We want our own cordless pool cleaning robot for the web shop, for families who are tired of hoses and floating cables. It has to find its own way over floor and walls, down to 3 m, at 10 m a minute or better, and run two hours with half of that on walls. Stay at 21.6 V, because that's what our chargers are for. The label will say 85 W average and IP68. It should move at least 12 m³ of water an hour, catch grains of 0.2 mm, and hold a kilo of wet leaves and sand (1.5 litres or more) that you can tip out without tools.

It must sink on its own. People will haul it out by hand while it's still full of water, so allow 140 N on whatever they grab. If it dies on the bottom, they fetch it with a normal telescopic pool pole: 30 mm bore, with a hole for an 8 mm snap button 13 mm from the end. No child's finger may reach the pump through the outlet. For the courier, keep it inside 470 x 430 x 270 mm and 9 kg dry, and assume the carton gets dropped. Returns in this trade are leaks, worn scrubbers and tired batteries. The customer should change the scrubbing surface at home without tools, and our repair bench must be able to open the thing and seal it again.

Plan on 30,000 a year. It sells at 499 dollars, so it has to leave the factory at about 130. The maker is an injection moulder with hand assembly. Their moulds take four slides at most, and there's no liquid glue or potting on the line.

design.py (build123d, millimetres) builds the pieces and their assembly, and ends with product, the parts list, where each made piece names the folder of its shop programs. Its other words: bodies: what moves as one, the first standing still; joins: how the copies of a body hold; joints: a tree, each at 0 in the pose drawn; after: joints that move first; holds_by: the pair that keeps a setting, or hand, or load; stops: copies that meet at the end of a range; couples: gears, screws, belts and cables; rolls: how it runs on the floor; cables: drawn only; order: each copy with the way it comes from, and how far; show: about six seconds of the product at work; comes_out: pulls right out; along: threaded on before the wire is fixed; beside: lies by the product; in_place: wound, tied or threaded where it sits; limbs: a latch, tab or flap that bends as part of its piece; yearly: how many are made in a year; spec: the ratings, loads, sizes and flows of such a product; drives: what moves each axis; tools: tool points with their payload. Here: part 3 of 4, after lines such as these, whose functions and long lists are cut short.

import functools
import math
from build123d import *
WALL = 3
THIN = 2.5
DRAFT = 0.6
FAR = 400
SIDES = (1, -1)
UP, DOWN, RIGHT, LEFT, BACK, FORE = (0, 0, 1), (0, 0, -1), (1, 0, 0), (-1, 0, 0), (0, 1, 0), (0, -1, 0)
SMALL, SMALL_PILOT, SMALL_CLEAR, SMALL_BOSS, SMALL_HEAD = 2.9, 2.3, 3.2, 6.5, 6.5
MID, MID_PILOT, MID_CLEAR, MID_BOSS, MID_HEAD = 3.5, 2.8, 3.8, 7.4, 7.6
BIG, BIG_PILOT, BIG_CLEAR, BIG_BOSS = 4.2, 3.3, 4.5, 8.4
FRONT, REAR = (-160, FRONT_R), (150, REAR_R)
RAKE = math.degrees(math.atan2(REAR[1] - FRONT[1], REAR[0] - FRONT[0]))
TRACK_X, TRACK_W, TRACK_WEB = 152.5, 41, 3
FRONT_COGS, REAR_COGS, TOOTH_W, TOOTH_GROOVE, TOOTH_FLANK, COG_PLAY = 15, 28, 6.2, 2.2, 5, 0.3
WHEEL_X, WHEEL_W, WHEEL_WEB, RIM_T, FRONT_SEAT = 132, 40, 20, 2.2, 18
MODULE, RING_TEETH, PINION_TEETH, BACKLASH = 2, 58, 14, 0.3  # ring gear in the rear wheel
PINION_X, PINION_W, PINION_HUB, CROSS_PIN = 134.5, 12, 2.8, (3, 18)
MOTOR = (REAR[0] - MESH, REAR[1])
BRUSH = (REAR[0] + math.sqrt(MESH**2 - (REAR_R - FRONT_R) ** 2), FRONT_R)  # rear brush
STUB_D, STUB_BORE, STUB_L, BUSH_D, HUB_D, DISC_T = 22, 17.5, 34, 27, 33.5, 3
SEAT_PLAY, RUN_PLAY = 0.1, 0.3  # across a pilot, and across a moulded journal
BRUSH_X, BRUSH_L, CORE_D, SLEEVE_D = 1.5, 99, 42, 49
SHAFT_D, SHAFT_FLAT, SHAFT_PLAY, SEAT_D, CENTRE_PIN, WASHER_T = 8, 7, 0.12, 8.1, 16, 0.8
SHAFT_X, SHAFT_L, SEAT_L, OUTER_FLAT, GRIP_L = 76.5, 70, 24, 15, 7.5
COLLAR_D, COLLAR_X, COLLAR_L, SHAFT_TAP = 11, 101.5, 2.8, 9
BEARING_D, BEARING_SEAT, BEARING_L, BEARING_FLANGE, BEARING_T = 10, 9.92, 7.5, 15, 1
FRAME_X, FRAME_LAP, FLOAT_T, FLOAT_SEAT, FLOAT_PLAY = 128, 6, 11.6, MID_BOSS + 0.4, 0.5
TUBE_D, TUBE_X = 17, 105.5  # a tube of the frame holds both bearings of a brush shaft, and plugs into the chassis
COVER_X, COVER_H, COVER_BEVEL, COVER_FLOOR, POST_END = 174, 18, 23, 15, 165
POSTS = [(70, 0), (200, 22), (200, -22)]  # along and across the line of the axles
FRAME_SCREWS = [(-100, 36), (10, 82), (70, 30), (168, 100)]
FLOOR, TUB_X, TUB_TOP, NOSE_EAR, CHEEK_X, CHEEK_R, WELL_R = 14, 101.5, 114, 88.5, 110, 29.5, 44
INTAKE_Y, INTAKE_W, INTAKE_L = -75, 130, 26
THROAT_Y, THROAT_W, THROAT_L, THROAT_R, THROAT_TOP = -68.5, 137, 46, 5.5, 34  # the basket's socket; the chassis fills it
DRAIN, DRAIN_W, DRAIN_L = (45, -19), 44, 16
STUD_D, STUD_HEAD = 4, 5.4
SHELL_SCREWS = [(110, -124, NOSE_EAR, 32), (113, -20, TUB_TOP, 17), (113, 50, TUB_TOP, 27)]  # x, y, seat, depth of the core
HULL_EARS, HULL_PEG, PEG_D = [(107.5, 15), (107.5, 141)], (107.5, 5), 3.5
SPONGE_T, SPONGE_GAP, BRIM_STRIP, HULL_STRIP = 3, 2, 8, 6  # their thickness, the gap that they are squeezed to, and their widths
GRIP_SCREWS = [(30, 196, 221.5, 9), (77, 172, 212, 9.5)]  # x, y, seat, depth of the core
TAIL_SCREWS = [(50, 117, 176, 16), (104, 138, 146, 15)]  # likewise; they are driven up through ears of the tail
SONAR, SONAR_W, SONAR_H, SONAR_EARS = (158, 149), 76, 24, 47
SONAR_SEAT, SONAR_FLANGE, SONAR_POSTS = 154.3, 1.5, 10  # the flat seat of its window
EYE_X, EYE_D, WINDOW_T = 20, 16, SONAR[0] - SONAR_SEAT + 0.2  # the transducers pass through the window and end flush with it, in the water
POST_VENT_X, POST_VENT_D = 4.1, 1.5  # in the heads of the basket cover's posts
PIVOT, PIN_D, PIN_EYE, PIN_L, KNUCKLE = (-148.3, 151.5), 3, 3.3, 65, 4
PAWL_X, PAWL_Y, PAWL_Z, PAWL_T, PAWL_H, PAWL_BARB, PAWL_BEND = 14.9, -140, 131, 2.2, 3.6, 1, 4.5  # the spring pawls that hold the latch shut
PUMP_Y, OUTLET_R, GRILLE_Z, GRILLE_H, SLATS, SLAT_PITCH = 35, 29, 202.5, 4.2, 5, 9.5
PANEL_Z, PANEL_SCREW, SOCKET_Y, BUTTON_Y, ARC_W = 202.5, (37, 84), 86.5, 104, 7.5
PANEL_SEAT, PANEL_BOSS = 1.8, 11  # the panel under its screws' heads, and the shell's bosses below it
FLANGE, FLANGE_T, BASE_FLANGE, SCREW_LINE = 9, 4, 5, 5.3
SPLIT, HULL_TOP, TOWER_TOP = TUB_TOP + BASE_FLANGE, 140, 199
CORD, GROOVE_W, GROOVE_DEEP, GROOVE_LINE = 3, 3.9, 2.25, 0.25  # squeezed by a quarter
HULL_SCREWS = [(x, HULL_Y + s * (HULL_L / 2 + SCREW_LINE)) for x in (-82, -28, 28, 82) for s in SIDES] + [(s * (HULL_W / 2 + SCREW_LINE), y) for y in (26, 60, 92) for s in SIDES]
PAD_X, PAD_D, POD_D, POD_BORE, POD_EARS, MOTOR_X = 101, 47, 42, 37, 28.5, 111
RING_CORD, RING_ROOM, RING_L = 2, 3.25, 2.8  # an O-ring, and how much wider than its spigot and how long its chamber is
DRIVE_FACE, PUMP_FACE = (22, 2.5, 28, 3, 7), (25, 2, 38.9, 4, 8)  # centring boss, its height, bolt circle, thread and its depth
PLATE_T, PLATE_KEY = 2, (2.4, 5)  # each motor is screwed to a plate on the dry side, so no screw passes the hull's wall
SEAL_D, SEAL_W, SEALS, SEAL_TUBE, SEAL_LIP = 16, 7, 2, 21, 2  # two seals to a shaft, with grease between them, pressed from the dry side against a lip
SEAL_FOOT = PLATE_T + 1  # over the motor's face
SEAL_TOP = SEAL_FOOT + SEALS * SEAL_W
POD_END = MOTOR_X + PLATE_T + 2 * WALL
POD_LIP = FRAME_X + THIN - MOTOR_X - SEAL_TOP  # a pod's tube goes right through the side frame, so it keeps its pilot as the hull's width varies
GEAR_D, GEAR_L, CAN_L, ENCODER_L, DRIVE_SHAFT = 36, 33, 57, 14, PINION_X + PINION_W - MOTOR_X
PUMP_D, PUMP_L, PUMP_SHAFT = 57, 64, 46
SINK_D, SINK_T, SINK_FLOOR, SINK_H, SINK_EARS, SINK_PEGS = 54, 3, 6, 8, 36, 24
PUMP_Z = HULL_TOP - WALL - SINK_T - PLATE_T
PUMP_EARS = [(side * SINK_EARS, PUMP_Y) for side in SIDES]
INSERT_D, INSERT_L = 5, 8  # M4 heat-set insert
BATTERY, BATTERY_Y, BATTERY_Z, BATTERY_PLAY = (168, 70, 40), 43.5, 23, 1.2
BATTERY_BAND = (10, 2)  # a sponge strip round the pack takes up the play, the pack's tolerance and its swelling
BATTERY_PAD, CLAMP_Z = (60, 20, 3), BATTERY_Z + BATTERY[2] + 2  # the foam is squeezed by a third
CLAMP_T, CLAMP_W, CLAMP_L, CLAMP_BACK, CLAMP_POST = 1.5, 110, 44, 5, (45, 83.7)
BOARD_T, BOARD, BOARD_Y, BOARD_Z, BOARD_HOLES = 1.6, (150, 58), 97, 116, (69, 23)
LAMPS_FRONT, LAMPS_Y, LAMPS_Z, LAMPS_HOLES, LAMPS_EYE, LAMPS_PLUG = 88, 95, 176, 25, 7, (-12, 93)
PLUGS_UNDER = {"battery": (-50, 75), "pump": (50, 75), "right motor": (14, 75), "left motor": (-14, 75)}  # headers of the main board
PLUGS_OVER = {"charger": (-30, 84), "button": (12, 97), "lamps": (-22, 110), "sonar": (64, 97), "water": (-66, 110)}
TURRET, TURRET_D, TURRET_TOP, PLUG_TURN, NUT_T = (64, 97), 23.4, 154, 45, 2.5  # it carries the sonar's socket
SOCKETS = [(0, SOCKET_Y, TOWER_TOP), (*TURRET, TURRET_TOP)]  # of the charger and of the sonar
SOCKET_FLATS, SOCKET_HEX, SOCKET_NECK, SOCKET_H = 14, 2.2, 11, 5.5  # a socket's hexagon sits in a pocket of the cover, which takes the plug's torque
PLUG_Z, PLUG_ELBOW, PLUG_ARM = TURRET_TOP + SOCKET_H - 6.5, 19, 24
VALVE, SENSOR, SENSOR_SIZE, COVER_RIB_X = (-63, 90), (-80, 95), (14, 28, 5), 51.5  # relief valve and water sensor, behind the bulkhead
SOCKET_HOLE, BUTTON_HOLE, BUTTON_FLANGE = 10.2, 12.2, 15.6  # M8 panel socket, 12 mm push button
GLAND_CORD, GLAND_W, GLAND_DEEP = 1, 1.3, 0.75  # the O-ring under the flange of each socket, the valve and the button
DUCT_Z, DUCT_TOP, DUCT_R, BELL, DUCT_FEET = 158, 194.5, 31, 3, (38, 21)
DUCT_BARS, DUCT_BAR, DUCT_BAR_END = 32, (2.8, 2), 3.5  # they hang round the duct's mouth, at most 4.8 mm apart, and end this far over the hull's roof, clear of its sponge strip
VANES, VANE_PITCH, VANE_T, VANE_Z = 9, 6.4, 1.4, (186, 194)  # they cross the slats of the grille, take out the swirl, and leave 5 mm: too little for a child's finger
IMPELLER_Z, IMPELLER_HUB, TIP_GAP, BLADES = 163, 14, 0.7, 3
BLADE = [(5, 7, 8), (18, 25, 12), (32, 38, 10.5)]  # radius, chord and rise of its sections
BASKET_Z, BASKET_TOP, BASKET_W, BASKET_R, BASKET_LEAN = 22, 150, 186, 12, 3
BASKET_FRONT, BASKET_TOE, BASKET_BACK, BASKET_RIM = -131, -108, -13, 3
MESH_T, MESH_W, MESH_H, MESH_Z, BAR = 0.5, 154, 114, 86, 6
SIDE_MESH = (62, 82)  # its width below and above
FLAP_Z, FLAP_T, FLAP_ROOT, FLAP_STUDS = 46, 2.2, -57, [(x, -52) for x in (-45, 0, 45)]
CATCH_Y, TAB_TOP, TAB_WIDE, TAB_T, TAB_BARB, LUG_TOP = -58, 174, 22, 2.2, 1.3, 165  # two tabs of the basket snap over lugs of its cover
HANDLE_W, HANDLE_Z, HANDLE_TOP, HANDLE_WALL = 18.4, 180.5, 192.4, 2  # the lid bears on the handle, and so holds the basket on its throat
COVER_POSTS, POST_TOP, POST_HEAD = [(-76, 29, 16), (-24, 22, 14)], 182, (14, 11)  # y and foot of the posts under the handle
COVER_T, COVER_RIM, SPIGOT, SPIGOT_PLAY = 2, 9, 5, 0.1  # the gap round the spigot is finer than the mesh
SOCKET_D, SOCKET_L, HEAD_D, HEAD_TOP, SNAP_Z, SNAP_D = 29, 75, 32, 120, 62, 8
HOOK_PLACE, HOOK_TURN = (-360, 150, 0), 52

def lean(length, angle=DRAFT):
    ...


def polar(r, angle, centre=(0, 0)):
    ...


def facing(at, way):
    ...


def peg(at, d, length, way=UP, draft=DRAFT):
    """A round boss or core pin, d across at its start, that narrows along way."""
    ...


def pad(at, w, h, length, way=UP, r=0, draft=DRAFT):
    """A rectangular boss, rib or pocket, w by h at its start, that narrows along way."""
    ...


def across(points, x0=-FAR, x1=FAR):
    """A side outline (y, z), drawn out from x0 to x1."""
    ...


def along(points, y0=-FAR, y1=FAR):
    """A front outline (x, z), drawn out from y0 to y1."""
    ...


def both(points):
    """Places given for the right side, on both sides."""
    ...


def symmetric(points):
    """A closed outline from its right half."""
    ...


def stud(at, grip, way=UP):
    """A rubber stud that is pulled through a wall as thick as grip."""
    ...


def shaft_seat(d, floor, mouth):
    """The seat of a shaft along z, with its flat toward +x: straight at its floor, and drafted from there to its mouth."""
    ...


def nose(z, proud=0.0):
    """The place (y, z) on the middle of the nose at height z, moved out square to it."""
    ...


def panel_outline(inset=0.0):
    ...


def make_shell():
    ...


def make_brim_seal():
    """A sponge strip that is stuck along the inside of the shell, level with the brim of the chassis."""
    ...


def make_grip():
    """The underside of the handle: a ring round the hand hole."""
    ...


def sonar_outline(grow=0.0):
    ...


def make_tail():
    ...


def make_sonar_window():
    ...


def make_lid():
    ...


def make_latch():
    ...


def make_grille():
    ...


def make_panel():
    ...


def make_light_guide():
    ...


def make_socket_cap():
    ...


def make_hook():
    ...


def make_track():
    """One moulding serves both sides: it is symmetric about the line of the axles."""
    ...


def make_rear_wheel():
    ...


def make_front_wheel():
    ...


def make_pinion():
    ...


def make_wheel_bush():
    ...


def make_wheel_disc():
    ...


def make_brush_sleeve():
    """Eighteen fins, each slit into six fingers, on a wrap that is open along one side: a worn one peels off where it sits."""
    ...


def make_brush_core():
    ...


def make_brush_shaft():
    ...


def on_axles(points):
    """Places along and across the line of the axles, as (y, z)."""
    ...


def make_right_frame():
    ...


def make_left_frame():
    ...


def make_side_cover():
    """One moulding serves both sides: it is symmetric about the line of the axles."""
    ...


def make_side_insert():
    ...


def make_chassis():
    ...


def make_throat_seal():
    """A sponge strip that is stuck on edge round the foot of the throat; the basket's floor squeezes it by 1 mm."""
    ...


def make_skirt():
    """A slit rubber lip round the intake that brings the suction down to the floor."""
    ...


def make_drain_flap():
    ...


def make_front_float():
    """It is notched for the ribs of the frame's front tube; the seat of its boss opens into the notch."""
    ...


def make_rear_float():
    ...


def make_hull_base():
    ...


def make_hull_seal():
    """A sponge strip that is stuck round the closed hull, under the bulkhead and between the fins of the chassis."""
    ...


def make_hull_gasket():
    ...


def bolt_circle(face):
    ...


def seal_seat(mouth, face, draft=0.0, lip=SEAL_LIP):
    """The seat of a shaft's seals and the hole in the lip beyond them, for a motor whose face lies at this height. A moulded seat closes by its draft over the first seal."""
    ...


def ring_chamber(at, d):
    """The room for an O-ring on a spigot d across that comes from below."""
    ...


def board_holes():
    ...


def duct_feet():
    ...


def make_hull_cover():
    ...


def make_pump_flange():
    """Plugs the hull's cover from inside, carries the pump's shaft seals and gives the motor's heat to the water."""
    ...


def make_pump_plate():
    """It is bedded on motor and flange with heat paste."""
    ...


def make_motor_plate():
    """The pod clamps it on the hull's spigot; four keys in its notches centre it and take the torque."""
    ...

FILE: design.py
def make_motor_pod():
    """A cap over a spigot of the hull; it carries the seals of a drive shaft, and its tube plugs into the side frame."""
    face, end = MOTOR_X - PAD_X, POD_END - PAD_X
    step = face + PLATE_T
    with BuildPart() as pod:
        with BuildSketch():
            Circle(PAD_D / 2 + 2)
            SlotCenterToCenter(2 * POD_EARS, 10, rotation=90)
        extrude(amount=WALL)
        add([peg((0, 0, 0), POD_D + 5.6, step + WALL), peg((0, 0, 0), GEAR_D + 5.4, end), peg((0, 0, end), SEAL_TUBE, face + SEAL_TOP + POD_LIP - end)])
        chamfer(pod.faces().sort_by(Axis.Z)[-1].edges(), 0.4)
        add([peg((0, 0, step), POD_D + SEAT_PLAY, step, DOWN, -DRAFT), ring_chamber((0, 0, 0), POD_D), peg((0, 0, step), GEAR_D, WALL)], mode=Mode.SUBTRACT)
        add(peg((0, 0, step + WALL), SEAL_TUBE, step + WALL - face - SEAL_FOOT, DOWN))
        with PolarLocations(0, 4):
            add(pad((POD_D / 2, 0, step), 2 * PLATE_KEY[0] - 0.6, PLATE_KEY[1] - SEAT_PLAY, PLATE_T - 0.2, DOWN, r=0.6, draft=1))
        add([seal_seat(face + SEAL_FOOT, face, DRAFT, POD_LIP), *(peg((0, k * POD_EARS, 0), MID_CLEAR, WALL, draft=0) for k in SIDES)], mode=Mode.SUBTRACT)
    return pod.part


def make_battery_clamp():
    """A stainless plate over the battery."""
    with BuildPart() as clamp:
        with BuildSketch():
            with Locations((0, CLAMP_BACK - CLAMP_L / 2)):
                RectangleRounded(CLAMP_W, CLAMP_L, 3)
            with Locations(*both([(CLAMP_POST[0], 0)])):
                Circle(MID_CLEAR / 2, mode=Mode.SUBTRACT)
        extrude(amount=CLAMP_T)
    return clamp.part


def make_battery_pad():
    with BuildPart() as foam:
        with BuildSketch():
            RectangleRounded(*BATTERY_PAD[:2], 3)
        extrude(amount=BATTERY_PAD[2])
    return foam.part


def make_duct():
    height = DUCT_TOP - DUCT_Z
    with BuildPart() as duct:
        with BuildSketch(Plane.XZ):
            with BuildLine():
                mouth = ThreePointArc((DUCT_R + BELL, 0), (DUCT_R + 1, 3.5), (DUCT_R + 0.3, 8))
                Polyline(mouth @ 1, (DUCT_R + 0.3 - lean(height - 8, 1), height), (DUCT_R + THIN, height), (DUCT_R + THIN + lean(height - 8), 8))
                back = ThreePointArc((DUCT_R + THIN + lean(height - 8), 8), (DUCT_R + 3.3, 5), (DUCT_R + BELL + 1.5, THIN))
                Polyline(back @ 1, (DUCT_R + BELL + 1.6, 0), mouth @ 0)
            make_face()
        revolve(axis=Axis.Z)
        feet = [(x, y - PUMP_Y) for x, y in duct_feet()]
        with BuildSketch():
            for x, y in feet:
                with Locations(Location((x, y), math.degrees(math.atan2(y, x)))):
                    RectangleRounded(18, 10, 3)
            Circle(DUCT_R + BELL + 0.5, mode=Mode.SUBTRACT)
            with Locations(*feet):
                Circle(MID_CLEAR / 2, mode=Mode.SUBTRACT)
        extrude(amount=THIN)
        with BuildSketch(Plane.XY.offset(VANE_Z[1] - DUCT_Z)):
            with GridLocations(VANE_PITCH, 0, VANES, 1):
                Rectangle(VANE_T, 3 * DUCT_R)
            Circle(DUCT_R + 1, mode=Mode.INTERSECT)
        extrude(amount=VANE_Z[0] - VANE_Z[1], taper=DRAFT)
        ends = [HULL_TOP + (DUCT_BAR_END if k % (DUCT_BARS // 2) else INSERT_L + 1) for k in range(DUCT_BARS)]  # two stop over the bosses of the pump flange's screws
        add([Rotation(0, 0, k * 360 / DUCT_BARS) * pad((DUCT_R + BELL, 0, 2.3), *DUCT_BAR, DUCT_Z + 2.3 - end, DOWN) for k, end in enumerate(ends)])
    return duct.part


def blade(below=None):
    """One blade of the impeller, on +x; with below, all that lies under its middle down to that height."""
    middle = 8.5
    with BuildPart() as vane:
        for r, chord, rise in BLADE:
            half = math.hypot(chord, rise) / chord
            lead, trail = (chord / 2, middle - rise / 2), (-chord / 2, middle + rise / 2)
            with BuildSketch(Plane.YZ.offset(r)):
                if below is None:
                    Polygon((lead[0], lead[1] - half), (lead[0], lead[1] + half / 3), (0, middle + half * 1.2), (trail[0], trail[1] + half), (trail[0], trail[1] - half / 3), (0, middle - half * 1.2), align=None)
                else:
                    Polygon((lead[0], below), lead, trail, (trail[0], below), align=None)
        loft(ruled=True)
    return vane.part


def make_impeller():
    seat = PUMP_Z + PUMP_SHAFT - IMPELLER_Z
    with BuildPart() as impeller:
        with PolarLocations(0, BLADES):
            add(blade())
        Cylinder(DUCT_R - TIP_GAP, 60, mode=Mode.INTERSECT)
        add(peg((0, 0, 0), IMPELLER_HUB, seat + THIN))
        add(shaft_seat(SEAT_D, seat, 0), mode=Mode.SUBTRACT)
        add([peg((0, 0, seat), BIG_CLEAR, THIN, draft=0), peg((0, 0, 0), SEAT_D + 1, 0.5, draft=45)], mode=Mode.SUBTRACT)
    return impeller.part


def make_main_board():
    with BuildPart() as board:
        with BuildSketch():
            RectangleRounded(*BOARD, 2)
            with Locations(*board_holes()):
                Circle(SMALL_CLEAR / 2, mode=Mode.SUBTRACT)
        extrude(amount=BOARD_T)
    return board.part


def make_lamp_board():
    with BuildPart() as board:
        with BuildSketch():
            add(panel_outline(7.5))
            with Locations((0, LAMPS_FRONT)):
                Rectangle(FAR, FAR, align=(Align.CENTER, Align.MAX), mode=Mode.SUBTRACT)
            with Locations((0, BUTTON_Y)):
                Circle(LAMPS_EYE / 2, mode=Mode.SUBTRACT)  # the button's lead passes through
            with Locations(*both([(LAMPS_HOLES, LAMPS_Y)])):
                Circle(SMALL_CLEAR / 2, mode=Mode.SUBTRACT)
        extrude(amount=BOARD_T)
    return board.part


def basket_body(depth, top=BASKET_TOP):
    """The tapered body of the basket, depth inside its outer faces."""
    low, rise = BASKET_Z + depth, BASKET_TOP - BASKET_Z

    def at(z, foot, head):
        return foot + (head - foot) * (z - BASKET_Z) / rise

    front, back, side = (BASKET_TOE + depth, BASKET_FRONT + depth), (BASKET_BACK - BASKET_LEAN - depth, BASKET_BACK - depth), (BASKET_W / 2 - BASKET_LEAN - depth, BASKET_W / 2 - depth)
    with BuildPart() as body:
        add(across([(at(low, *front), low), (at(low, *back), low), (at(top + 9, *back), top + 9), (at(top + 9, *front), top + 9)]))
        add(along(symmetric([(at(low, *side), low), (at(top + 9, *side), top + 9)])), mode=Mode.INTERSECT)
        fillet(body.edges().group_by(Axis.Z)[1], BASKET_R - depth)
        split(bisect_by=Plane.XY.offset(top), keep=Keep.BOTTOM)
    return body.part


def basket_walls():
    """The inner faces of the front, back, right and left wall, each with z pointing out of the basket."""
    rise, share = BASKET_TOP - BASKET_Z, (MESH_Z - BASKET_Z) / (BASKET_TOP - BASKET_Z)
    front, back = BASKET_TOE + (BASKET_FRONT - BASKET_TOE) * share + THIN, BASKET_BACK - BASKET_LEAN * (1 - share) - THIN
    side = BASKET_W / 2 - BASKET_LEAN * (1 - share) - THIN
    return [
        Plane((0, front, MESH_Z), RIGHT, (0, -rise, BASKET_FRONT - BASKET_TOE)),
        Plane((0, back, MESH_Z), LEFT, (0, rise, -BASKET_LEAN)),
        *(Plane((s * side, -66, MESH_Z), (0, s, 0), (s * rise, 0, -BASKET_LEAN)) for s in SIDES),
    ]


def mesh_outline(low, high, inset=0.0):
    with BuildSketch() as outline:
        Polygon(*symmetric([(low / 2 - inset, inset - MESH_H / 2), (high / 2 - inset, MESH_H / 2 - inset)]), align=None)
        fillet(outline.vertices(), 3)
    return outline.sketch


def mesh_panels():
    """Width below and above, and number of bays, for each wall of the basket."""
    return [(MESH_W, MESH_W, 4)] * 2 + [(*SIDE_MESH, 2)] * 2


def basket_windows(low, high, bays):
    with BuildSketch() as windows:
        add(mesh_outline(low, high, BAR - 2))
        Rectangle(2 * MESH_W, BAR, mode=Mode.SUBTRACT)
        with GridLocations(high / bays, 0, bays - 1, 1):
            Rectangle(BAR, 2 * MESH_H, mode=Mode.SUBTRACT)
    return windows.sketch


def basket_rim(grow=0.0):
    with BuildSketch() as outline:
        with Locations((0, (BASKET_FRONT + BASKET_BACK) / 2)):
            RectangleRounded(BASKET_W + 2 * grow, BASKET_BACK - BASKET_FRONT + 2 * grow, BASKET_R + grow)
    return outline.sketch


def basket_throat(wall=0.0):
    """The socket in the basket's floor, or with wall its outside."""
    return pad((0, THROAT_Y, BASKET_Z), THROAT_W + 2 * wall, THROAT_L + 2 * wall, FLAP_Z - THIN - BASKET_Z + wall, r=THROAT_R + wall, draft=1)


def make_basket():
    with BuildPart() as basket:
        add(basket_body(0))
        extrude(Plane.XY.offset(BASKET_TOP) * basket_rim(BASKET_RIM), -THIN)
        add(basket_body(THIN), mode=Mode.SUBTRACT)
        add(basket_throat(THIN))
        add([basket_throat(), pad((0, INTAKE_Y, FLAP_Z), INTAKE_W, INTAKE_L, THIN, DOWN, r=3, draft=0)], mode=Mode.SUBTRACT)
        add([peg((*at, FLAP_Z), STUD_D, THIN, DOWN, 0) for at in FLAP_STUDS], mode=Mode.SUBTRACT)
        face = BASKET_W / 2 + 0.4
        barb = [(face + 0.1, LUG_TOP), (face - TAB_BARB, LUG_TOP), (face - TAB_BARB, LUG_TOP + 1), (face + 0.1, TAB_TOP - 2)]
        for side in SIDES:  # the cover presses these tabs aside as it goes on; the thumbs do so at their tips to free it
            with BuildSketch(Plane.YZ.offset(side * face)) as tab:
                Polygon(*[(CATCH_Y + y, z) for y, z in symmetric([(TAB_WIDE / 2 + 0.5, BASKET_TOP - 1), (TAB_WIDE / 2, TAB_TOP)])], align=None)
                fillet(tab.vertices().group_by(Axis.Y)[-1], 4)
            extrude(amount=side * TAB_T)
            add(along([(side * x, z) for x, z in barb], CATCH_Y - TAB_WIDE / 2 + 2, CATCH_Y + TAB_WIDE / 2 - 2))
        for wall, panel, way in zip(basket_walls(), mesh_panels(), (FORE, BACK, RIGHT, LEFT)):
            extrude(wall * basket_windows(*panel), THIN + 1, dir=way, mode=Mode.SUBTRACT)
    return basket.part


def make_long_mesh():  # polyester weave of 180 micron, drawn as a plain sheet
    with BuildPart() as mesh:
        extrude(mesh_outline(MESH_W, MESH_W), MESH_T)
    return mesh.part


def make_side_mesh():  # likewise
    with BuildPart() as mesh:
        extrude(mesh_outline(*SIDE_MESH), MESH_T)
    return mesh.part


def make_intake_flap():
    with BuildPart() as flap:
        add(pad((0, INTAKE_Y + 6, FLAP_Z), INTAKE_W + 8, INTAKE_L + 20, FLAP_T, r=5, draft=0))
        add([stud((*at, FLAP_Z), THIN, DOWN) for at in FLAP_STUDS])
    return flap.part


def make_basket_handle():
    """A bar over the two posts of the basket's cover; it leaves 28 mm for the fingers."""
    (front, _, _), (rear, _, _), height = *COVER_POSTS, HANDLE_TOP - HANDLE_Z
    length, middle = rear - front + POST_HEAD[1] + HANDLE_W - POST_HEAD[0], (0, (front + rear) / 2, 0)
    with BuildPart() as handle:
        add(pad(middle, HANDLE_W, length, height, r=4.5, draft=1))
        fillet(handle.faces().sort_by(Axis.Z)[-1].edges(), 3)
        add(pad(middle, HANDLE_W - 2 * HANDLE_WALL + 0.4, length - 2 * HANDLE_WALL + 0.4, height - THIN, r=2.7, draft=1), mode=Mode.SUBTRACT)
        add([peg((0, y, POST_TOP - HANDLE_Z), SMALL_BOSS - 0.3, HANDLE_TOP - POST_TOP - 1, draft=-1) for y in (front, rear)])
        add([peg((0, y, POST_TOP - HANDLE_Z), SMALL_PILOT + 0.1, 8.4) for y in (front, rear)], mode=Mode.SUBTRACT)
    return handle.part


def cover_post(y, w, t, depth=0.0):
    """A hollow post under the basket's handle."""
    with BuildPart() as post:
        for z, size in ((0, (w, t)), (POST_TOP - BASKET_TOP - depth, POST_HEAD)):
            with BuildSketch(Plane.XY.offset(z)):
                with Locations((0, y)):
                    RectangleRounded(size[0] - 2 * depth, size[1] - 2 * depth, 3 - depth)
        loft(ruled=True)
    return post.part


def make_basket_cover():
    rib = COVER_RIM - COVER_T - 0.5
    with BuildPart() as spigot:
        add(Location((0, 0, -BASKET_TOP)) * basket_body(THIN + SPIGOT_PLAY))
        split(bisect_by=Plane.XY.offset(-SPIGOT))
        extrude(Plane.XY.offset(-SPIGOT) * basket_rim(-THIN - 2.6), SPIGOT, taper=1, mode=Mode.SUBTRACT)
    with BuildPart() as cover:
        extrude(basket_rim(), COVER_RIM, taper=1)
        extrude(Plane.XY.offset(COVER_RIM) * basket_rim(-2.2), COVER_T - COVER_RIM, taper=1, mode=Mode.SUBTRACT)
        add([pad((x, BASKET_FRONT + 4, COVER_T), 1.4, 6, rib, draft=1) for x in range(-70, 71, 20)])
        add([pad((side * (BASKET_W / 2 - 4), y, COVER_T), 6, 1.4, rib, draft=1) for side in SIDES for y in (-110, -90, CATCH_Y, -36)])
        add([pad((0, y, COVER_T), BASKET_W - 3, 1.6, rib, draft=1) for y, _, _ in COVER_POSTS])
        add([pad((side * (BASKET_W / 2 - 1.4), CATCH_Y, COVER_T), 2.7, TAB_WIDE - 4, LUG_TOP - BASKET_TOP - COVER_T - 0.1) for side in SIDES])
        add([spigot.part, *(cover_post(*post) for post in COVER_POSTS)])
        add([cover_post(*post, COVER_T) + peg((0, post[0], 0), SMALL_CLEAR, POST_TOP - BASKET_TOP, draft=0) for post in COVER_POSTS], mode=Mode.SUBTRACT)
        add([peg((side * POST_VENT_X, y, POST_TOP - BASKET_TOP), POST_VENT_D, COVER_T, DOWN, 0) for side in SIDES for y, _, _ in COVER_POSTS], mode=Mode.SUBTRACT)
    return cover.part


def turned(points):
    """A round part from half its section, as (r, z)."""
    with BuildPart() as part:
        with BuildSketch(Plane.XZ):
            Polygon(*points, align=None)
        revolve(axis=Axis.Z)
    return part.part


def ring(bore, outside, z0, z1):
    return turned([(bore / 2, z0), (outside / 2, z0), (outside / 2, z1), (bore / 2, z1)])


def pan_screw(d, length, head, height, point):
    """A pan head screw with a cross recess; point is the length of a thread-forming tip."""
    tip = [(0, -length), (0.1 * d, -length), (d / 2, point - length)] if point else [(0, -length), (0.38 * d, -length), (d / 2, 0.12 * d - length)]
    with BuildPart() as screw:
        add(turned([*tip, (d / 2, 0), (head / 2, 0), (head / 2, 0.5 * height), (0.44 * head, 0.8 * height), (0.3 * head, height), (0, height)]))
        with BuildSketch(Plane.XY.offset(height)):
            Rectangle(0.55 * head, 0.13 * head)
            Rectangle(0.13 * head, 0.55 * head)
        extrude(amount=-0.6 * height, mode=Mode.SUBTRACT)
    return screw.part


def make_tapping_screw(d, length):
    return pan_screw(d, length, 1.9 * d, 0.83 * d, 0.8 * d)


def make_machine_screw(d, length):
    return pan_screw(d, length, {3: 5.6, 4: 8}[d], {3: 2.4, 4: 3.1}[d], 0)


def make_dowel(d, length):
    return turned([(0, 0), (0.4 * d, 0), (d / 2, 0.1 * d), (d / 2, length - 0.1 * d), (0.4 * d, length), (0, length)])


def make_latch_pin():
    return make_dowel(PIN_D, PIN_L) + peg((0, 0, PIN_L / 2 - 8), PIN_D + 0.08, 16, draft=0)  # its knurl, 3.25 over the crests, is drawn at its mean diameter


def make_plain_bearing():
    bore, outside, low = SHAFT_D / 2, BEARING_D / 2, BEARING_T - BEARING_L
    return turned([(bore, low), (outside - 0.45, low), (outside, low + 0.8), (outside, 0), (BEARING_FLANGE / 2, 0), (BEARING_FLANGE / 2, BEARING_T), (bore + 0.3, BEARING_T), (bore, BEARING_T - 0.3)])


def make_shaft_seal():
    r, outside = SHAFT_D / 2, SEAL_D / 2
    return turned([(r + 1.3, 0), (outside - 0.3, 0), (outside, 0.7), (outside, SEAL_W - 0.7), (outside - 0.3, SEAL_W), (outside - 1.1, SEAL_W), (outside - 1.1, 2), (r + 2, 2), (r + 2, SEAL_W - 0.4), (r + 1.4, SEAL_W - 0.4), (r, 5), (r + 1.2, 2)])


def make_o_ring(bore, cord=RING_CORD):
    with BuildPart() as o_ring:
        Torus((bore + cord) / 2, cord / 2)
    return o_ring.part


def gland(d):
    return ring(d, d + 2 * GLAND_W, 0, GLAND_DEEP)


def motor_body(d, length, face):
    """The front of a motor: centring boss, four tapped holes and the shaft's bore."""
    boss, height, circle, screw, deep = face
    with BuildPart() as body:
        add(peg((0, 0, 0), d, length, DOWN, 0))
        chamfer(body.edges().filter_by(GeomType.CIRCLE), 0.5)
        add(peg((0, 0, 0), boss, height, draft=0))
        with PolarLocations(circle / 2, 4, 45):
            Cylinder(screw / 2, 2 * deep, mode=Mode.SUBTRACT)
        Cylinder(SHAFT_D / 2 + 0.05, 30, mode=Mode.SUBTRACT)
    return body.part


def motor_shaft(length, flat):
    with BuildPart() as shaft:
        add(turned([(0, -14.9), (SHAFT_D / 2, -14.9), (SHAFT_D / 2, length - 0.4), (SHAFT_D / 2 - 0.4, length), (0, length)]))
        add(pad((SHAFT_FLAT - SHAFT_D / 2 + 2, 0, length), 4, SHAFT_D, flat, DOWN, draft=0), mode=Mode.SUBTRACT)
        add(peg((0, 0, length), 4, SHAFT_TAP, DOWN, 0), mode=Mode.SUBTRACT)  # M4
    return shaft.part


def make_drive_gearbox():
    return motor_body(GEAR_D, GEAR_L, DRIVE_FACE)


def make_drive_motor():
    with BuildPart() as motor:
        add([peg((0, 0, -GEAR_L), GEAR_D - 0.2, CAN_L, DOWN, 0), peg((0, 0, -GEAR_L - CAN_L), GEAR_D - 4, ENCODER_L, DOWN, 0)])
        add(pad((GEAR_D / 2 - 2, 0, -GEAR_L - CAN_L - ENCODER_L / 2), 13, 4, 4, LEFT, draft=0), mode=Mode.SUBTRACT)  # six-way socket of motor and encoder
    return motor.part


def make_drive_shaft():
    return motor_shaft(DRIVE_SHAFT, OUTER_FLAT) - peg((0, -SHAFT_D, PINION_X - MOTOR_X), CROSS_PIN[0], 2 * SHAFT_D, BACK, 0)


def make_pump_motor():
    with BuildPart() as motor:
        add(motor_body(PUMP_D, PUMP_L, PUMP_FACE))
        add([ring(PUMP_D - 1, PUMP_D + 1, z, z + 0.8) for z in (-10, 12 - PUMP_L)], mode=Mode.SUBTRACT)  # joints of its end shields
    return motor.part


def make_pump_shaft():
    return motor_shaft(PUMP_SHAFT, PUMP_Z + PUMP_SHAFT - IMPELLER_Z + 0.5)


def make_battery():
    with BuildPart() as pack:
        Box(*BATTERY, align=(Align.CENTER, Align.CENTER, Align.MIN))
        fillet(pack.edges().filter_by(Axis.Y), 6)
    return pack.part


def make_battery_band():
    width, thick = BATTERY_BAND
    with BuildPart() as band:
        with BuildSketch():
            RectangleRounded(BATTERY[0] + 2 * thick, BATTERY[1] + 2 * thick, thick)
            Rectangle(*BATTERY[:2], mode=Mode.SUBTRACT)
        extrude(amount=width)
    return band.part


def make_sonar():
    """A potted ranging module with two transducers and two ears; its face lies on z = 0."""
    with BuildPart() as module:
        extrude(sonar_outline(-0.5), -12)
        with BuildSketch(Plane.XY.offset(-10.5)):
            SlotCenterToCenter(2 * SONAR_EARS, 9)
            with Locations(*both([(SONAR_EARS, 0)])):
                Circle(SMALL_CLEAR / 2, mode=Mode.SUBTRACT)
        extrude(amount=2)
        add([peg((side * EYE_X, 0, 0), EYE_D, SONAR_FLANGE + WINDOW_T, draft=0) for side in SIDES])
    return module.part


def hexagon(flats, z0, z1, bore):
    with BuildPart() as nut:
        with BuildSketch(Plane.XY.offset(z0)):
            RegularPolygon(flats / 2, 6, major_radius=False)
            Circle(bore / 2, mode=Mode.SUBTRACT)
        extrude(amount=z1 - z0)
    return nut.part


def make_panel_nut(d):
    return hexagon(d + 2, 0, NUT_T, d)


def make_sonar_plug():
    """An angled M8 cable plug; its lead leaves along +x."""
    with BuildPart() as plug:
        add(turned([(2.8, 0), (4, 0), (4, 6.5), (5, 6.5), (5, 11), (6.25, 11), (6.25, 25), (0, 25), (0, 7), (2.8, 7)]))
        add(peg((0, 0, PLUG_ELBOW), 10, PLUG_ARM, RIGHT, 3))
    return plug.part


def make_socket():
    body = turned([(0, -14), (3, -14), (3, -12), (5, -12), (5, 0), (SOCKET_NECK / 2, 0), (SOCKET_NECK / 2, SOCKET_H), (4, SOCKET_H), (4, SOCKET_H - 7), (2.7, SOCKET_H - 7), (2.7, SOCKET_H - 0.5), (0, SOCKET_H - 0.5)])
    return body + hexagon(SOCKET_FLATS, 0, SOCKET_HEX, 9) - gland(10)


def make_relief_valve():
    return turned([(0, -8), (5, -8), (5, 0), (6, 0), (6, 7), (5, 8), (0, 8)]) + hexagon(SOCKET_FLATS, 0, 3, 9) - gland(10)


def make_water_sensor():
    return pad((0, 0, 0), *SENSOR_SIZE, DOWN, r=2, draft=0)


def make_button():
    return turned([(0, -17), (4.5, -17), (4.5, -12), (6, -12), (6, 0), (BUTTON_FLANGE / 2, 0), (BUTTON_FLANGE / 2, 2), (7, 2), (7, 3.5), (5, 4.5), (4.6, 4.5), (4.6, 6), (2.5, 6.8), (0, 7)]) - gland(12)


def make_snap_button():
    """A bent leaf in the hook's socket; its button stands through the wall toward -y."""
    bore = SOCKET_D - 5 - 2 * lean(SNAP_Z + 6, 0.5)
    seat = math.sqrt(bore**2 - 10**2) / 2 - 0.1  # so the leaf stands 0.2 into the bore, and presses
    with BuildPart() as leaf:
        with BuildSketch(Plane.YZ):
            with BuildLine():
                FilletPolyline((-seat, 6), (-seat, -6), (-2.4, -42), (2.4, -42), (seat, -6), (seat, 6), radius=1.8)
            trace(line_width=0.6)
        extrude(amount=5, both=True)
        add(peg((0, -seat, 0), SNAP_D, SOCKET_D / 2 + 4 - seat, FORE, 0))
        fillet(leaf.faces().sort_by(Axis.Y)[0].edges(), 3.2)
    return leaf.part


def on_axis(side, x, centre, angle=0):
    """A place on an axle at (y, z), x out from the middle; its own z points outward, and its own x to angle in the side view."""
    return Plane(origin=(side * x, *centre), x_dir=(0, *polar(1, angle)), z_dir=(side, 0, 0)).location


def driven(at, way):
    """The place of a screw whose head bears at this point and that is driven along way."""
    return facing(at, tuple(-w for w in way)).location


def pinion_angle(centre):
    """How a pinion at this place is turned when it meshes with the ring gear."""
    toward = math.degrees(math.atan2(centre[1] - REAR[1], centre[0] - REAR[0]))
    return toward + (RAKE - toward) * RING_TEETH / PINION_TEETH


def motor_screws(place, face):
    return [place * Location((*at, PLATE_T)) for at in bolt_circle(face)]


BRUSHES = [(s, FRONT, RAKE + (1 - s) * 180 / FRONT_COGS) for s in SIDES] + [(s, BRUSH, pinion_angle(BRUSH)) for s in SIDES]
DRIVES = [on_axis(s, MOTOR_X, MOTOR, 180) for s in SIDES]
PUMP = Location((0, PUMP_Y, PUMP_Z))
COVERS = [on_axis(s, COVER_X, FRONT, RAKE) for s in SIDES]
SCREWS = {
    "Shell screw": (MID, 16), "Hull screw": (MID, 16), "Frame screw": (MID, 16), "Tail screw": (MID, 13), "Ear screw": (MID, 13), "Pod screw": (MID, 13),
    "Cover screw": (MID, 13), "Duct screw": (MID, 13), "Clamp screw": (MID, 13), "Wheel screw": (BIG, 16), "Panel screw": (SMALL, 9.5),
    "Grip screw": (SMALL, 9.5), "Sonar screw": (SMALL, 9.5), "Board screw": (SMALL, 9.5), "Handle screw": (SMALL, 9.5),
}
LOCKED_SCREWS = {"Motor screw": (3, 8), "Pump screw": (4, 8), "Flange screw": (4, 12), "Shaft screw": (4, 10), "Pinion screw": (4, 8)}  # these turn or shake

if __name__ == "__main__":
    screw = {name: make_tapping_screw(*size) for name, size in SCREWS.items()}
    track, rear_wheel, front_wheel, pinion, bush, disc = make_track(), make_rear_wheel(), make_front_wheel(), make_pinion(), make_wheel_bush(), make_wheel_disc()
    sleeve, core, brush_shaft, bearing, centre_pin = make_brush_sleeve(), make_brush_core(), make_brush_shaft(), make_plain_bearing(), make_dowel(SHAFT_D, 2 * CENTRE_PIN)
    side_cover, insert, drain_flap, long_mesh, side_mesh = make_side_cover(), make_side_insert(), make_drain_flap(), make_long_mesh(), make_side_mesh()
    front_float, rear_float, socket, socket_nut, socket_ring = make_front_float(), make_rear_float(), make_socket(), make_panel_nut(10), make_o_ring(10, GLAND_CORD)
    pod, pod_ring, seal, gearbox, motor, drive_shaft = make_motor_pod(), make_o_ring(POD_D), make_shaft_seal(), make_drive_gearbox(), make_drive_motor(), make_drive_shaft()
    screw |= {name: make_machine_screw(*size) for name, size in LOCKED_SCREWS.items()}
    washer, thread_insert, motor_plate, cross_pin = ring(4.3, 9, 0, WASHER_T), ring(4, INSERT_D, -INSERT_L, 0), make_motor_plate(), make_dowel(*CROSS_PIN)
    shaft_ends = [*(on_axis(s, WHEEL_X + FRONT_SEAT, FRONT) for s in SIDES), PUMP * Location((0, 0, PUMP_SHAFT + THIN))]
    pinion_ends = [on_axis(s, PINION_X + PINION_W, at) for at in (MOTOR, BRUSH) for s in SIDES]
    floats = [Plane.YZ.offset(s * (FRAME_X - k * FLOAT_T) - FLOAT_T / 2).location for k in (1.5, 0.5) for s in SIDES]
    assembly = Compound(children=[
        Location() * make_chassis(),  # Chassis-1
        Location() * make_shell(),  # Shell-1
        Location() * make_brim_seal(),  # Brim seal-1
        Location() * make_grip(),  # Grip-1
        Location() * make_tail(),  # Tail-1
        facing((0, SONAR_SEAT, SONAR[1]), BACK).location * make_sonar_window(),  # Sonar window-1
        facing((0, SONAR_SEAT - SONAR_FLANGE, SONAR[1]), BACK).location * make_sonar(),  # Sonar-1
        Location((0, 0, GRILLE_Z)) * make_grille(),  # Grille-1
        Location((0, 0, PANEL_Z)) * make_panel(),  # Panel-1
        Location((0, 0, PANEL_Z)) * make_light_guide(),  # Light guide-1
        Location((0, SOCKET_Y, PANEL_Z + THIN)) * make_socket_cap(),  # Socket cap-1
        Location() * make_lid(),  # Lid-1
        Location() * make_latch(),  # Latch-1
        on_axis(1, -PIN_L / 2, PIVOT) * make_latch_pin(),  # Latch pin-1
        Location() * make_basket(),  # Basket-1
        *[wall.offset(-MESH_T).location * long_mesh for wall in basket_walls()[:2]],  # Long mesh
        *[wall.offset(-MESH_T).location * side_mesh for wall in basket_walls()[2:]],  # Side mesh
        Location() * make_intake_flap(),  # Intake flap-1
        Location((0, 0, HANDLE_Z)) * make_basket_handle(),  # Basket handle-1
        Location((0, 0, BASKET_TOP)) * make_basket_cover(),  # Basket cover-1
        Location((0, INTAKE_Y, FLOOR)) * make_skirt(),  # Skirt-1
        Location() * make_throat_seal(),  # Throat seal-1
        *[Location((x, y, FLOOR)) * drain_flap for x, y in both([DRAIN])],  # Drain flap
        *[place * front_float for place in floats],  # Front float
        *[place * rear_float for place in floats],  # Rear float
        on_axis(1, FRAME_X, (0, 0)) * make_right_frame(),  # Right frame-1
        on_axis(-1, FRAME_X, (0, 0), 180) * make_left_frame(),  # Left frame-1
        *[on_axis(s, TRACK_X, FRONT, RAKE) * track for s in SIDES],  # Track
        *[on_axis(s, WHEEL_X, REAR, RAKE) * rear_wheel for s in SIDES],  # Rear wheel
        *[on_axis(s, FRAME_X + THIN, REAR, 90) * bush for s in SIDES],  # Wheel bush
        *[on_axis(s, FRAME_X + THIN + STUB_L, REAR, 90) * disc for s in SIDES],  # Wheel disc
        *[on_axis(s, WHEEL_X, at, angle) * front_wheel for s, at, angle in BRUSHES[:2]],  # Front wheel
        *[on_axis(s, PINION_X, at, pinion_angle(at)) * pinion for at in (MOTOR, BRUSH) for s in SIDES],  # Pinion
        *[on_axis(s, SHAFT_X, at, angle) * brush_shaft for s, at, angle in BRUSHES],  # Brush shaft
        *[on_axis(s, BRUSH_X, at, angle) * core for s, at, angle in BRUSHES],  # Brush core
        *[on_axis(s, BRUSH_X, at, angle) * sleeve for s, at, angle in BRUSHES],  # Brush sleeve
        *[on_axis(1, -CENTRE_PIN, at) * centre_pin for at in (FRONT, BRUSH)],  # Centre pin
        *[on_axis(-s, -TUBE_X, at) * bearing for s, at, _ in BRUSHES],  # Inner bearing
        *[on_axis(s, FRAME_X + THIN, at) * bearing for s, at, _ in BRUSHES],  # Outer bearing
        *[place * side_cover for place in COVERS],  # Side cover
        *[place * Location((0, 0, COVER_FLOOR)) * insert for place in COVERS],  # Side insert
        Location() * make_hull_base(),  # Hull base-1
        Location((0, 0, SPLIT - GROOVE_DEEP / 2)) * make_hull_gasket(),  # Hull gasket-1
        Location() * make_hull_cover(),  # Hull cover-1
        Location() * make_hull_seal(),  # Hull seal-1
        *[on_axis(s, PAD_X, MOTOR) * pod for s in SIDES],  # Motor pod
        *[on_axis(s, PAD_X + RING_L / 2, MOTOR) * pod_ring for s in SIDES],  # Pod ring
        *[place * motor_plate for place in DRIVES],  # Motor plate
        *[place * gearbox for place in DRIVES],  # Drive gearbox
        *[place * motor for place in DRIVES],  # Drive motor
        *[on_axis(s, MOTOR_X, MOTOR, pinion_angle(MOTOR)) * drive_shaft for s in SIDES],  # Drive shaft
        *[on_axis(s, PINION_X, MOTOR, pinion_angle(MOTOR)) * facing((0, -CROSS_PIN[1] / 2, 0), BACK).location * cross_pin for s in SIDES],  # Cross pin
        PUMP * make_pump_motor(),  # Pump motor-1
        PUMP * make_pump_shaft(),  # Pump shaft-1

        PUMP * make_pump_plate(),  # Pump plate-1
        PUMP * Location((0, 0, PLATE_T)) * make_pump_flange(),  # Pump flange-1
        Location((0, PUMP_Y, HULL_TOP - WALL + RING_L / 2)) * make_o_ring(SINK_D),  # Pump ring-1
        *[driven((*at, HULL_TOP - WALL), UP) * thread_insert for at in PUMP_EARS],  # Thread insert
        *[place * Location((0, 0, SEAL_TOP - (k + 1) * SEAL_W)) * seal for place in (*DRIVES, PUMP) for k in range(SEALS)],  # Shaft seal
        Location((0, PUMP_Y, IMPELLER_Z)) * make_impeller(),  # Impeller-1
        Location((0, PUMP_Y, DUCT_Z)) * make_duct(),  # Duct-1
        Location((0, BATTERY_Y, BATTERY_Z)) * make_battery(),  # Battery-1
        Location((0, BATTERY_Y, BATTERY_Z + 7)) * make_battery_band(),  # Battery band-1
        Location((0, CLAMP_POST[1], CLAMP_Z)) * make_battery_clamp(),  # Battery clamp-1
        Location((0, BATTERY_Y + 12, CLAMP_Z - BATTERY_PAD[2])) * make_battery_pad(),  # Battery pad-1
        Location((0, BOARD_Y, BOARD_Z), (0, 180, 0)) * make_main_board(),  # Main board-1
        Location((0, 0, LAMPS_Z - BOARD_T)) * make_lamp_board(),  # Lamp board-1
        *[Location(at) * socket for at in SOCKETS],  # Socket
        *[Location((x, y, z - WALL - NUT_T)) * socket_nut for x, y, z in (*SOCKETS, (*VALVE, HULL_TOP))],  # Socket nut
        *[Location((x, y, z + GLAND_DEEP / 2)) * socket_ring for x, y, z in (*SOCKETS, (*VALVE, HULL_TOP))],  # Socket ring
        Location((*VALVE, HULL_TOP)) * make_relief_valve(),  # Relief valve-1
        Location((*SENSOR, HULL_TOP - WALL)) * make_water_sensor(),  # Water sensor-1
        Location((0, BUTTON_Y, TOWER_TOP)) * make_button(),  # Button-1
        Location((0, BUTTON_Y, TOWER_TOP - WALL - NUT_T)) * make_panel_nut(12),  # Button nut-1
        Location((0, BUTTON_Y, TOWER_TOP + GLAND_DEEP / 2)) * make_o_ring(12, GLAND_CORD),  # Button ring-1
        Location((*TURRET, PLUG_Z), (0, 0, PLUG_TURN)) * make_sonar_plug(),  # Sonar plug-1
        Location(HOOK_PLACE, (0, 0, HOOK_TURN)) * make_hook(),  # Hook-1
        Location(HOOK_PLACE, (0, 0, HOOK_TURN)) * Location((0, 0, SNAP_Z)) * make_snap_button(),  # Snap button-1
        *[at * screw["Motor screw"] for place in DRIVES for at in motor_screws(place, DRIVE_FACE)],  # Motor screw
        *[at * screw["Pump screw"] for at in motor_screws(PUMP, PUMP_FACE)],  # Pump screw
        *[driven((*at, PUMP_Z), UP) * screw["Flange screw"] for at in PUMP_EARS],  # Flange screw
        *[place * washer for place in shaft_ends + pinion_ends],  # Washer
        *[place * Location((0, 0, WASHER_T)) * screw["Shaft screw"] for place in shaft_ends],  # Shaft screw
        *[place * Location((0, 0, WASHER_T)) * screw["Pinion screw"] for place in pinion_ends],  # Pinion screw
        *[driven((x, y, z - WALL), UP) * screw["Shell screw"] for x, y, z, _ in both(SHELL_SCREWS)],  # Shell screw
        *[driven((x, y, z), UP) * screw["Grip screw"] for x, y, z, _ in both(GRIP_SCREWS)],  # Grip screw
        *[driven((x, y, z), UP) * screw["Tail screw"] for x, y, z, _ in both(TAIL_SCREWS)],  # Tail screw
        *[driven((s * SONAR_EARS, SONAR_SEAT - SONAR_POSTS - 2, SONAR[1]), BACK) * screw["Sonar screw"] for s in SIDES],  # Sonar screw
        *[driven((*at, PANEL_Z + PANEL_SEAT), DOWN) * screw["Panel screw"] for at in both([PANEL_SCREW])],  # Panel screw
        *[driven((*at, SPLIT + FLANGE_T), DOWN) * screw["Hull screw"] for at in HULL_SCREWS],  # Hull screw
        *[driven((*at, SPLIT), DOWN) * screw["Ear screw"] for at in both(HULL_EARS)],  # Ear screw
        *[on_axis(s, PAD_X + WALL, (MOTOR[0], MOTOR[1] + k * POD_EARS)) * screw["Pod screw"] for s in SIDES for k in SIDES],  # Pod screw
        *[driven((*at, DUCT_Z + THIN), DOWN) * screw["Duct screw"] for at in duct_feet()],  # Duct screw
        *[driven((*at, CLAMP_Z + CLAMP_T), DOWN) * screw["Clamp screw"] for at in both([CLAMP_POST])],  # Clamp screw
        *[driven((s * LAMPS_HOLES, LAMPS_Y, LAMPS_Z - BOARD_T), UP) * screw["Board screw"] for s in SIDES],  # Board screw
        *[driven((x, BOARD_Y + y, BOARD_Z - BOARD_T), UP) * screw["Board screw"] for x, y in board_holes()],  # Board screw
        *[on_axis(s, FRAME_X + THIN, at) * screw["Frame screw"] for s in SIDES for at in FRAME_SCREWS],  # Frame screw
        *[on_axis(s, FRAME_X + THIN + STUB_L + DISC_T, REAR) * screw["Wheel screw"] for s in SIDES],  # Wheel screw
        *[on_axis(s, POST_END + THIN, at) * screw["Cover screw"] for s in SIDES for at in on_axles(POSTS)],  # Cover screw
        *[driven((0, y, POST_TOP - COVER_T), UP) * screw["Handle screw"] for y, _, _ in COVER_POSTS],  # Handle screw
    ])


def made(name, material, finish, **more):
    return {name: {"folder": name.lower().replace(" ", "_"), "material": material, "finish": finish, **more}}


def bought(name, what, material, finish, grams, **more):
    return {name: {"bought": what, "material": material, "finish": finish, "grams": grams, **more}}


def thread(male, d, pitch, z0, z1, at=(0, 0)):
    return {"male": male, "d": d, "pitch": pitch, "from": [*at, z0], "to": [*at, z1]}


def face_threads(face):
    *_, d, deep = face
    return [thread(False, d, PITCH[d], 0, -deep, at) for at in bolt_circle(face)]


def end_thread(length):
    return [thread(False, 4, PITCH[4], length, length - SHAFT_TAP)]


def copies(name, *numbers):
    return [f"{name}-{n}" for n in numbers]


def put(names, way, travel):
    return {"put": [names] if isinstance(names, str) else names, "from": list(way), "travel": travel}


def hinge(name, at, axis, on="frame", **more):
    return {"name": name, "type": "hinge", "on": on, "moves": name, "at": list(at), "axis": list(axis), **more}


def lead(d, finish, *points):
    return {"d": d, "finish": f"{finish} rubber", "through": [["frame", list(at), list(way)] for at, way in points]}


def under_board(plug):
    return (*PLUGS_UNDER[plug], BOARD_Z - BOARD_T - 2), UP


def over_board(plug, aside=0):
    x, y = PLUGS_OVER[plug]
    return (x + aside, y, BOARD_Z + 2), DOWN


TURQUOISE, BLACK, GREY, WHITE, RUBBER = "#4fc8dc plastic", "#1c1c1e plastic", "#55585c plastic", "#e8e6e0 plastic", "black rubber"
GEAR_MOTOR = "planetary gear motor 36 mm, 24 V, 200 rpm, 0.9 N m, encoder, with a long stainless shaft on ball bearings, cross drilled and tapped M4"
PUMP_MOTOR = "brushless motor 57 mm, 24 V, 180 W peak, 3000 rpm, 0.3 N m, with built-in driver and a long stainless shaft, tapped M4"
PLAIN_BEARING = "flanged plain bearing 8 x 10 x 7.5, flange 15, wear-resistant polymer"
SPONGE = "self-adhesive EPDM sponge strip {} x {}, closed cell, cut to length"
PITCH = {3: 0.5, 4: 0.7}
HANDS = [(1, "right", 1, RIGHT), (2, "left", -1, LEFT)]  # number of the copies, name, side, way out
RATIO = RING_TEETH / PINION_TEETH


def pawl_limb(hand, side):
    root, (left, right) = nose(PAWL_Z)[0], sorted(side * (PAWL_X + x) for x in (-PAWL_T - 1, PAWL_BARB + 1))
    box = [[left, root + 1.2, PAWL_Z - PAWL_H / 2 - 0.3], [right, PAWL_Y + 5, PAWL_Z + PAWL_H / 2 + 0.3]]
    return {"name": f"{hand} pawl", "of": "Latch-1", "box": box, "at": [side * (PAWL_X - PAWL_T / 2), root, PAWL_Z], "axis": [0, 0, side], "range": [0, PAWL_BEND]}


def pawls(angle):
    return {f"{hand} pawl": angle for _, hand, _, _ in HANDS}


def pod_steps(n, hand, out):
    """A drive motor on its plate, and its pod with the seals."""
    inward = [-w for w in out]
    return [
        {"group": f"{hand} drive", "steps": [{"put": [f"Motor plate-{n}"]}, put([f"Drive gearbox-{n}", f"Drive motor-{n}", f"Drive shaft-{n}"], inward, 70), put(copies("Motor screw", *range(4 * n - 3, 4 * n + 1)), out, 50)]},
        {"group": f"{hand} pod", "steps": [{"put": [f"Motor pod-{n}"]}, *(put(name, inward, 40) for name in copies("Shaft seal", 2 * n - 1, 2 * n))]},
    ]


def brush_steps(name, n):
    """Two brush halves on their centre pin."""
    halves = [{"group": f"brush {k}", "steps": [{"put": [f"Brush core-{k}"]}, put(f"Brush sleeve-{k}", way, 110)]} for k, way in ((2 * n - 1, RIGHT), (2 * n, LEFT))]
    return [*halves, {"group": name, "steps": [{"put": [f"Centre pin-{n}"]}, put(f"@brush {2 * n - 1}", RIGHT, 40), put(f"@brush {2 * n}", LEFT, 40)]}]


def side_steps(n, hand, out):
    frame = f"{hand.capitalize()} frame-1"
    return [
        put(copies("Brush shaft", n, n + 2), out, 80), *(put([f"Front float-{k}", f"Rear float-{k}"], out, 40) for k in (n, n + 2)),
        {"group": f"{hand} frame", "steps": [{"put": [frame]}, put(copies("Inner bearing", n, n + 2), [-w for w in out], 20), put(copies("Outer bearing", n, n + 2), out, 20)]},
        put(f"@{hand} frame", out, 50), put(copies("Frame screw", *range(4 * n - 3, 4 * n + 1)), out, 30),
        put(copies("Pinion", n, n + 2), out, 30), put(copies("Washer", n + 3, n + 5), out, 30), put(copies("Pinion screw", n, n + 2), out, 30), put(f"Wheel bush-{n}", out, 45),
        put(f"Front wheel-{n}", out, 45), put(f"Washer-{n}", out, 30), put(f"Shaft screw-{n}", out, 30),
        put(f"Rear wheel-{n}", out, 45), put(f"Wheel disc-{n}", out, 20), put(f"Wheel screw-{n}", out, 30), put(f"Track-{n}", out, 50),
        put(f"Side cover-{n}", out, 30), put(copies("Cover screw", *range(3 * n - 2, 3 * n + 1)), out, 30), put(f"Side insert-{n}", out, 20),
    ]


product = {
    "name": "Cordless tracked pool cleaner",
    "yearly": 30000,
    "pieces": {
        **made("Chassis", "ASA", TURQUOISE), **made("Shell", "ASA", TURQUOISE), **made("Grip", "ASA", TURQUOISE), **made("Tail", "ASA", TURQUOISE),
        **made("Right frame", "ASA", TURQUOISE), **made("Left frame", "ASA", TURQUOISE), **made("Side cover", "ASA", TURQUOISE), **made("Side insert", "ASA", BLACK),
        **made("Grille", "ASA", BLACK), **made("Panel", "PC", BLACK), **made("Light guide", "PC", "#2a62d8 plastic"), **made("Sonar window", "PC", BLACK),
        **made("Socket cap", "silicone", RUBBER), **made("Lid", "PC", "clear"), **made("Latch", "acetal (POM)", BLACK),
        **made("Basket", "ABS", BLACK), **made("Basket handle", "PC", "clear"), **made("Basket cover", "PC", "clear"), **made("Intake flap", "silicone", RUBBER),
        **made("Long mesh", "fabric", "#3a3c3e fabric"), **made("Side mesh", "fabric", "#3a3c3e fabric"),
        **made("Skirt", "rubber EPDM", RUBBER), **made("Drain flap", "rubber EPDM", RUBBER), **made("Front float", "foam", "white foam"), **made("Rear float", "foam", "white foam"),
        **made("Track", "TPU", RUBBER), **made("Rear wheel", "acetal (POM)", BLACK), **made("Front wheel", "acetal (POM)", BLACK),
        **made("Pinion", "acetal (POM)", WHITE), **made("Wheel bush", "HDPE", WHITE), **made("Wheel disc", "ASA", BLACK),  # none of these swells in water
        **made("Brush sleeve", "TPE", RUBBER), **made("Brush core", "ABS", BLACK),
        **made("Brush shaft", "stainless steel 316", "stainless steel", threads=end_thread(SHAFT_L)),
        **made("Hull base", "PBT-GF30 V0", GREY), **made("Hull cover", "PC V0", "clear"), **made("Hull gasket", "silicone", "#c8502c rubber"), **made("Motor pod", "PBT-GF30", GREY),
        **made("Pump flange", "aluminium A380", "black paint"), **made("Pump plate", "aluminium 5052-H32", "aluminium"), **made("Motor plate", "galvanised steel DX51D", "zinc steel"),
        **made("Battery clamp", "stainless steel 304", "stainless steel"), **made("Battery pad", "foam", "black foam"), **made("Duct", "PC", BLACK), **made("Impeller", "PP-GF30", BLACK),
        **made("Main board", "FR4", "green"), **made("Lamp board", "FR4", "green"), **made("Hook", "PP-GF30", BLACK),
        **bought("Drive gearbox", GEAR_MOTOR, "steel", "steel", 152, threads=face_threads(DRIVE_FACE)),
        **bought("Drive motor", GEAR_MOTOR, "steel", "zinc steel", 227),
        **bought("Drive shaft", GEAR_MOTOR, "stainless steel 316", "stainless steel", 16, threads=end_thread(DRIVE_SHAFT)),
        **bought("Pump motor", PUMP_MOTOR, "aluminium", "black paint", 650, threads=face_threads(PUMP_FACE)),
        **bought("Pump shaft", PUMP_MOTOR, "stainless steel 316", "stainless steel", 20, threads=end_thread(PUMP_SHAFT)),
        **bought("Battery", "lithium-ion battery pack 6S3P, 21.6 V, 9 Ah, potted, with protection board and thermistor", "plastic", "#2456b4 plastic", 1100),
        **bought("Sonar", "underwater ultrasonic ranging sensor 3.3 V, UART, IP68", "plastic", BLACK, 35),
        **bought("Sonar plug", "cable plug M8 A, 4 pins, angled, 30 V 3 A, IP68, moulded onto its lead", "plastic", BLACK, 6, threads=[thread(True, 8, 1, 0, 6.5)]),
        **bought("Socket", "panel socket M8 A, 4 pins, front mount, hexagon 14, 30 V 3 A, potted, IP68", "stainless steel 316", "stainless steel", 7, threads=[thread(True, 10, 0.75, 0, -12), thread(False, 8, 1, SOCKET_H, SOCKET_H - 7)]),
        **bought("Button", "push button switch 12 mm, momentary, raised, 36 V 2 A, IP68", "plastic", BLACK, 6, threads=[thread(True, 12, 0.75, 0, -12)]),
        **bought("Socket nut", "panel nut M10 x 0.75", "brass", "nickel", 1, threads=[thread(False, 10, 0.75, 0, NUT_T)]),
        **bought("Button nut", "panel nut M12 x 0.75", "brass", "nickel", 1.1, threads=[thread(False, 12, 0.75, 0, NUT_T)]),
        **bought("Shaft seal", "rotary shaft seal 8 x 16 x 7, type A, nbr, stainless spring", "rubber NBR", RUBBER, 2),
        **bought("Relief valve", "pressure relief valve M10 x 0.75, opens outward at 0.2 bar, IP68 when shut", "plastic", BLACK, 2, threads=[thread(True, 10, 0.75, 0, -8)]),  # the hull is leak tested through it
        **bought("Water sensor", "capacitive liquid sensor 3.3 V, self-adhesive, senses through 5 mm of plastic", "plastic", WHITE, 4),
        **bought("Brim seal", SPONGE.format(BRIM_STRIP, SPONGE_T), "foam", "black foam", 2.6), **bought("Hull seal", SPONGE.format(HULL_STRIP, SPONGE_T), "foam", "black foam", 1.8),
        **bought("Throat seal", SPONGE.format(HULL_STRIP, SPONGE_T), "foam", "black foam", 1),
        **bought("Battery band", SPONGE.format(*BATTERY_BAND), "foam", "black foam", 1.5),
        **{name: {"bought": f"ISO7045 M{d}x{length} with locking patch", "material": "stainless steel 316", "finish": "stainless steel", "threads": [thread(True, d, PITCH[d], 0, -length)]} for name, (d, length) in LOCKED_SCREWS.items()},
        **bought("Inner bearing", PLAIN_BEARING, "acetal (POM)", "#d8c890 plastic", 0.45), **bought("Outer bearing", PLAIN_BEARING, "acetal (POM)", "#d8c890 plastic", 0.45),
        **bought("Latch pin", f"hinge pin {PIN_D} x {PIN_L}, knurled in the middle, stainless", "stainless steel 316", "stainless steel", 3.6),
        **bought("Snap button", "snap button spring clip for 24 mm tube, 8 mm button", "stainless spring steel 301", "stainless steel", 6, flexible=True),
        **{name: {"bought": f"ORING {bore}x{cord}", "material": "rubber NBR"} for name, bore, cord in (("Pod ring", POD_D, RING_CORD), ("Pump ring", SINK_D, RING_CORD), ("Socket ring", 10, GLAND_CORD), ("Button ring", 12, GLAND_CORD))},
        "Thread insert": {"bought": f"INSERT M4x{INSERT_L}", "material": "brass", "finish": "brass"},
        **{name: {"bought": size, "material": "stainless steel 316", "finish": "stainless steel"} for name, size in {
            "Centre pin": f"ISO2338 {SHAFT_D}x{2 * CENTRE_PIN}", "Cross pin": "ISO2338 {}x{}".format(*CROSS_PIN), "Washer": "ISO7089 M4",
            **{name: f"TAPPING {d}x{length}" for name, (d, length) in SCREWS.items()},
        }.items()},
    },
    "bodies": {
        "frame": ["Chassis-1"],
        **{f"{hand} rear wheel": [f"Rear wheel-{n}"] for n, hand, _, _ in HANDS},
        **{f"{hand} motor": [f"Drive shaft-{n}", f"Cross pin-{n}", f"Pinion-{n}", f"Washer-{n + 3}", f"Pinion screw-{n}"] for n, hand, _, _ in HANDS},
        **{f"{hand} front wheel": [f"{name}-{n}" for name in ("Front wheel", "Brush shaft", "Brush core", "Brush sleeve", "Washer", "Shaft screw")] for n, hand, _, _ in HANDS},
        **{f"{hand} rear brush": [*(f"{name}-{n + 2}" for name in ("Pinion", "Pinion screw", "Brush shaft", "Brush core", "Brush sleeve")), f"Washer-{n + 5}"] for n, hand, _, _ in HANDS},
        "impeller": ["Impeller-1", "Pump shaft-1", "Washer-3", "Shaft screw-3"],
        "lid": ["Lid-1"],
        "latch": ["Latch-1", "Latch pin-1"],
        "basket": ["Basket-1", "Basket handle-1", "Basket cover-1", "Intake flap-1", *(f"{name}-{n}" for name in ("Long mesh", "Side mesh", "Handle screw") for n in (1, 2))],
    },
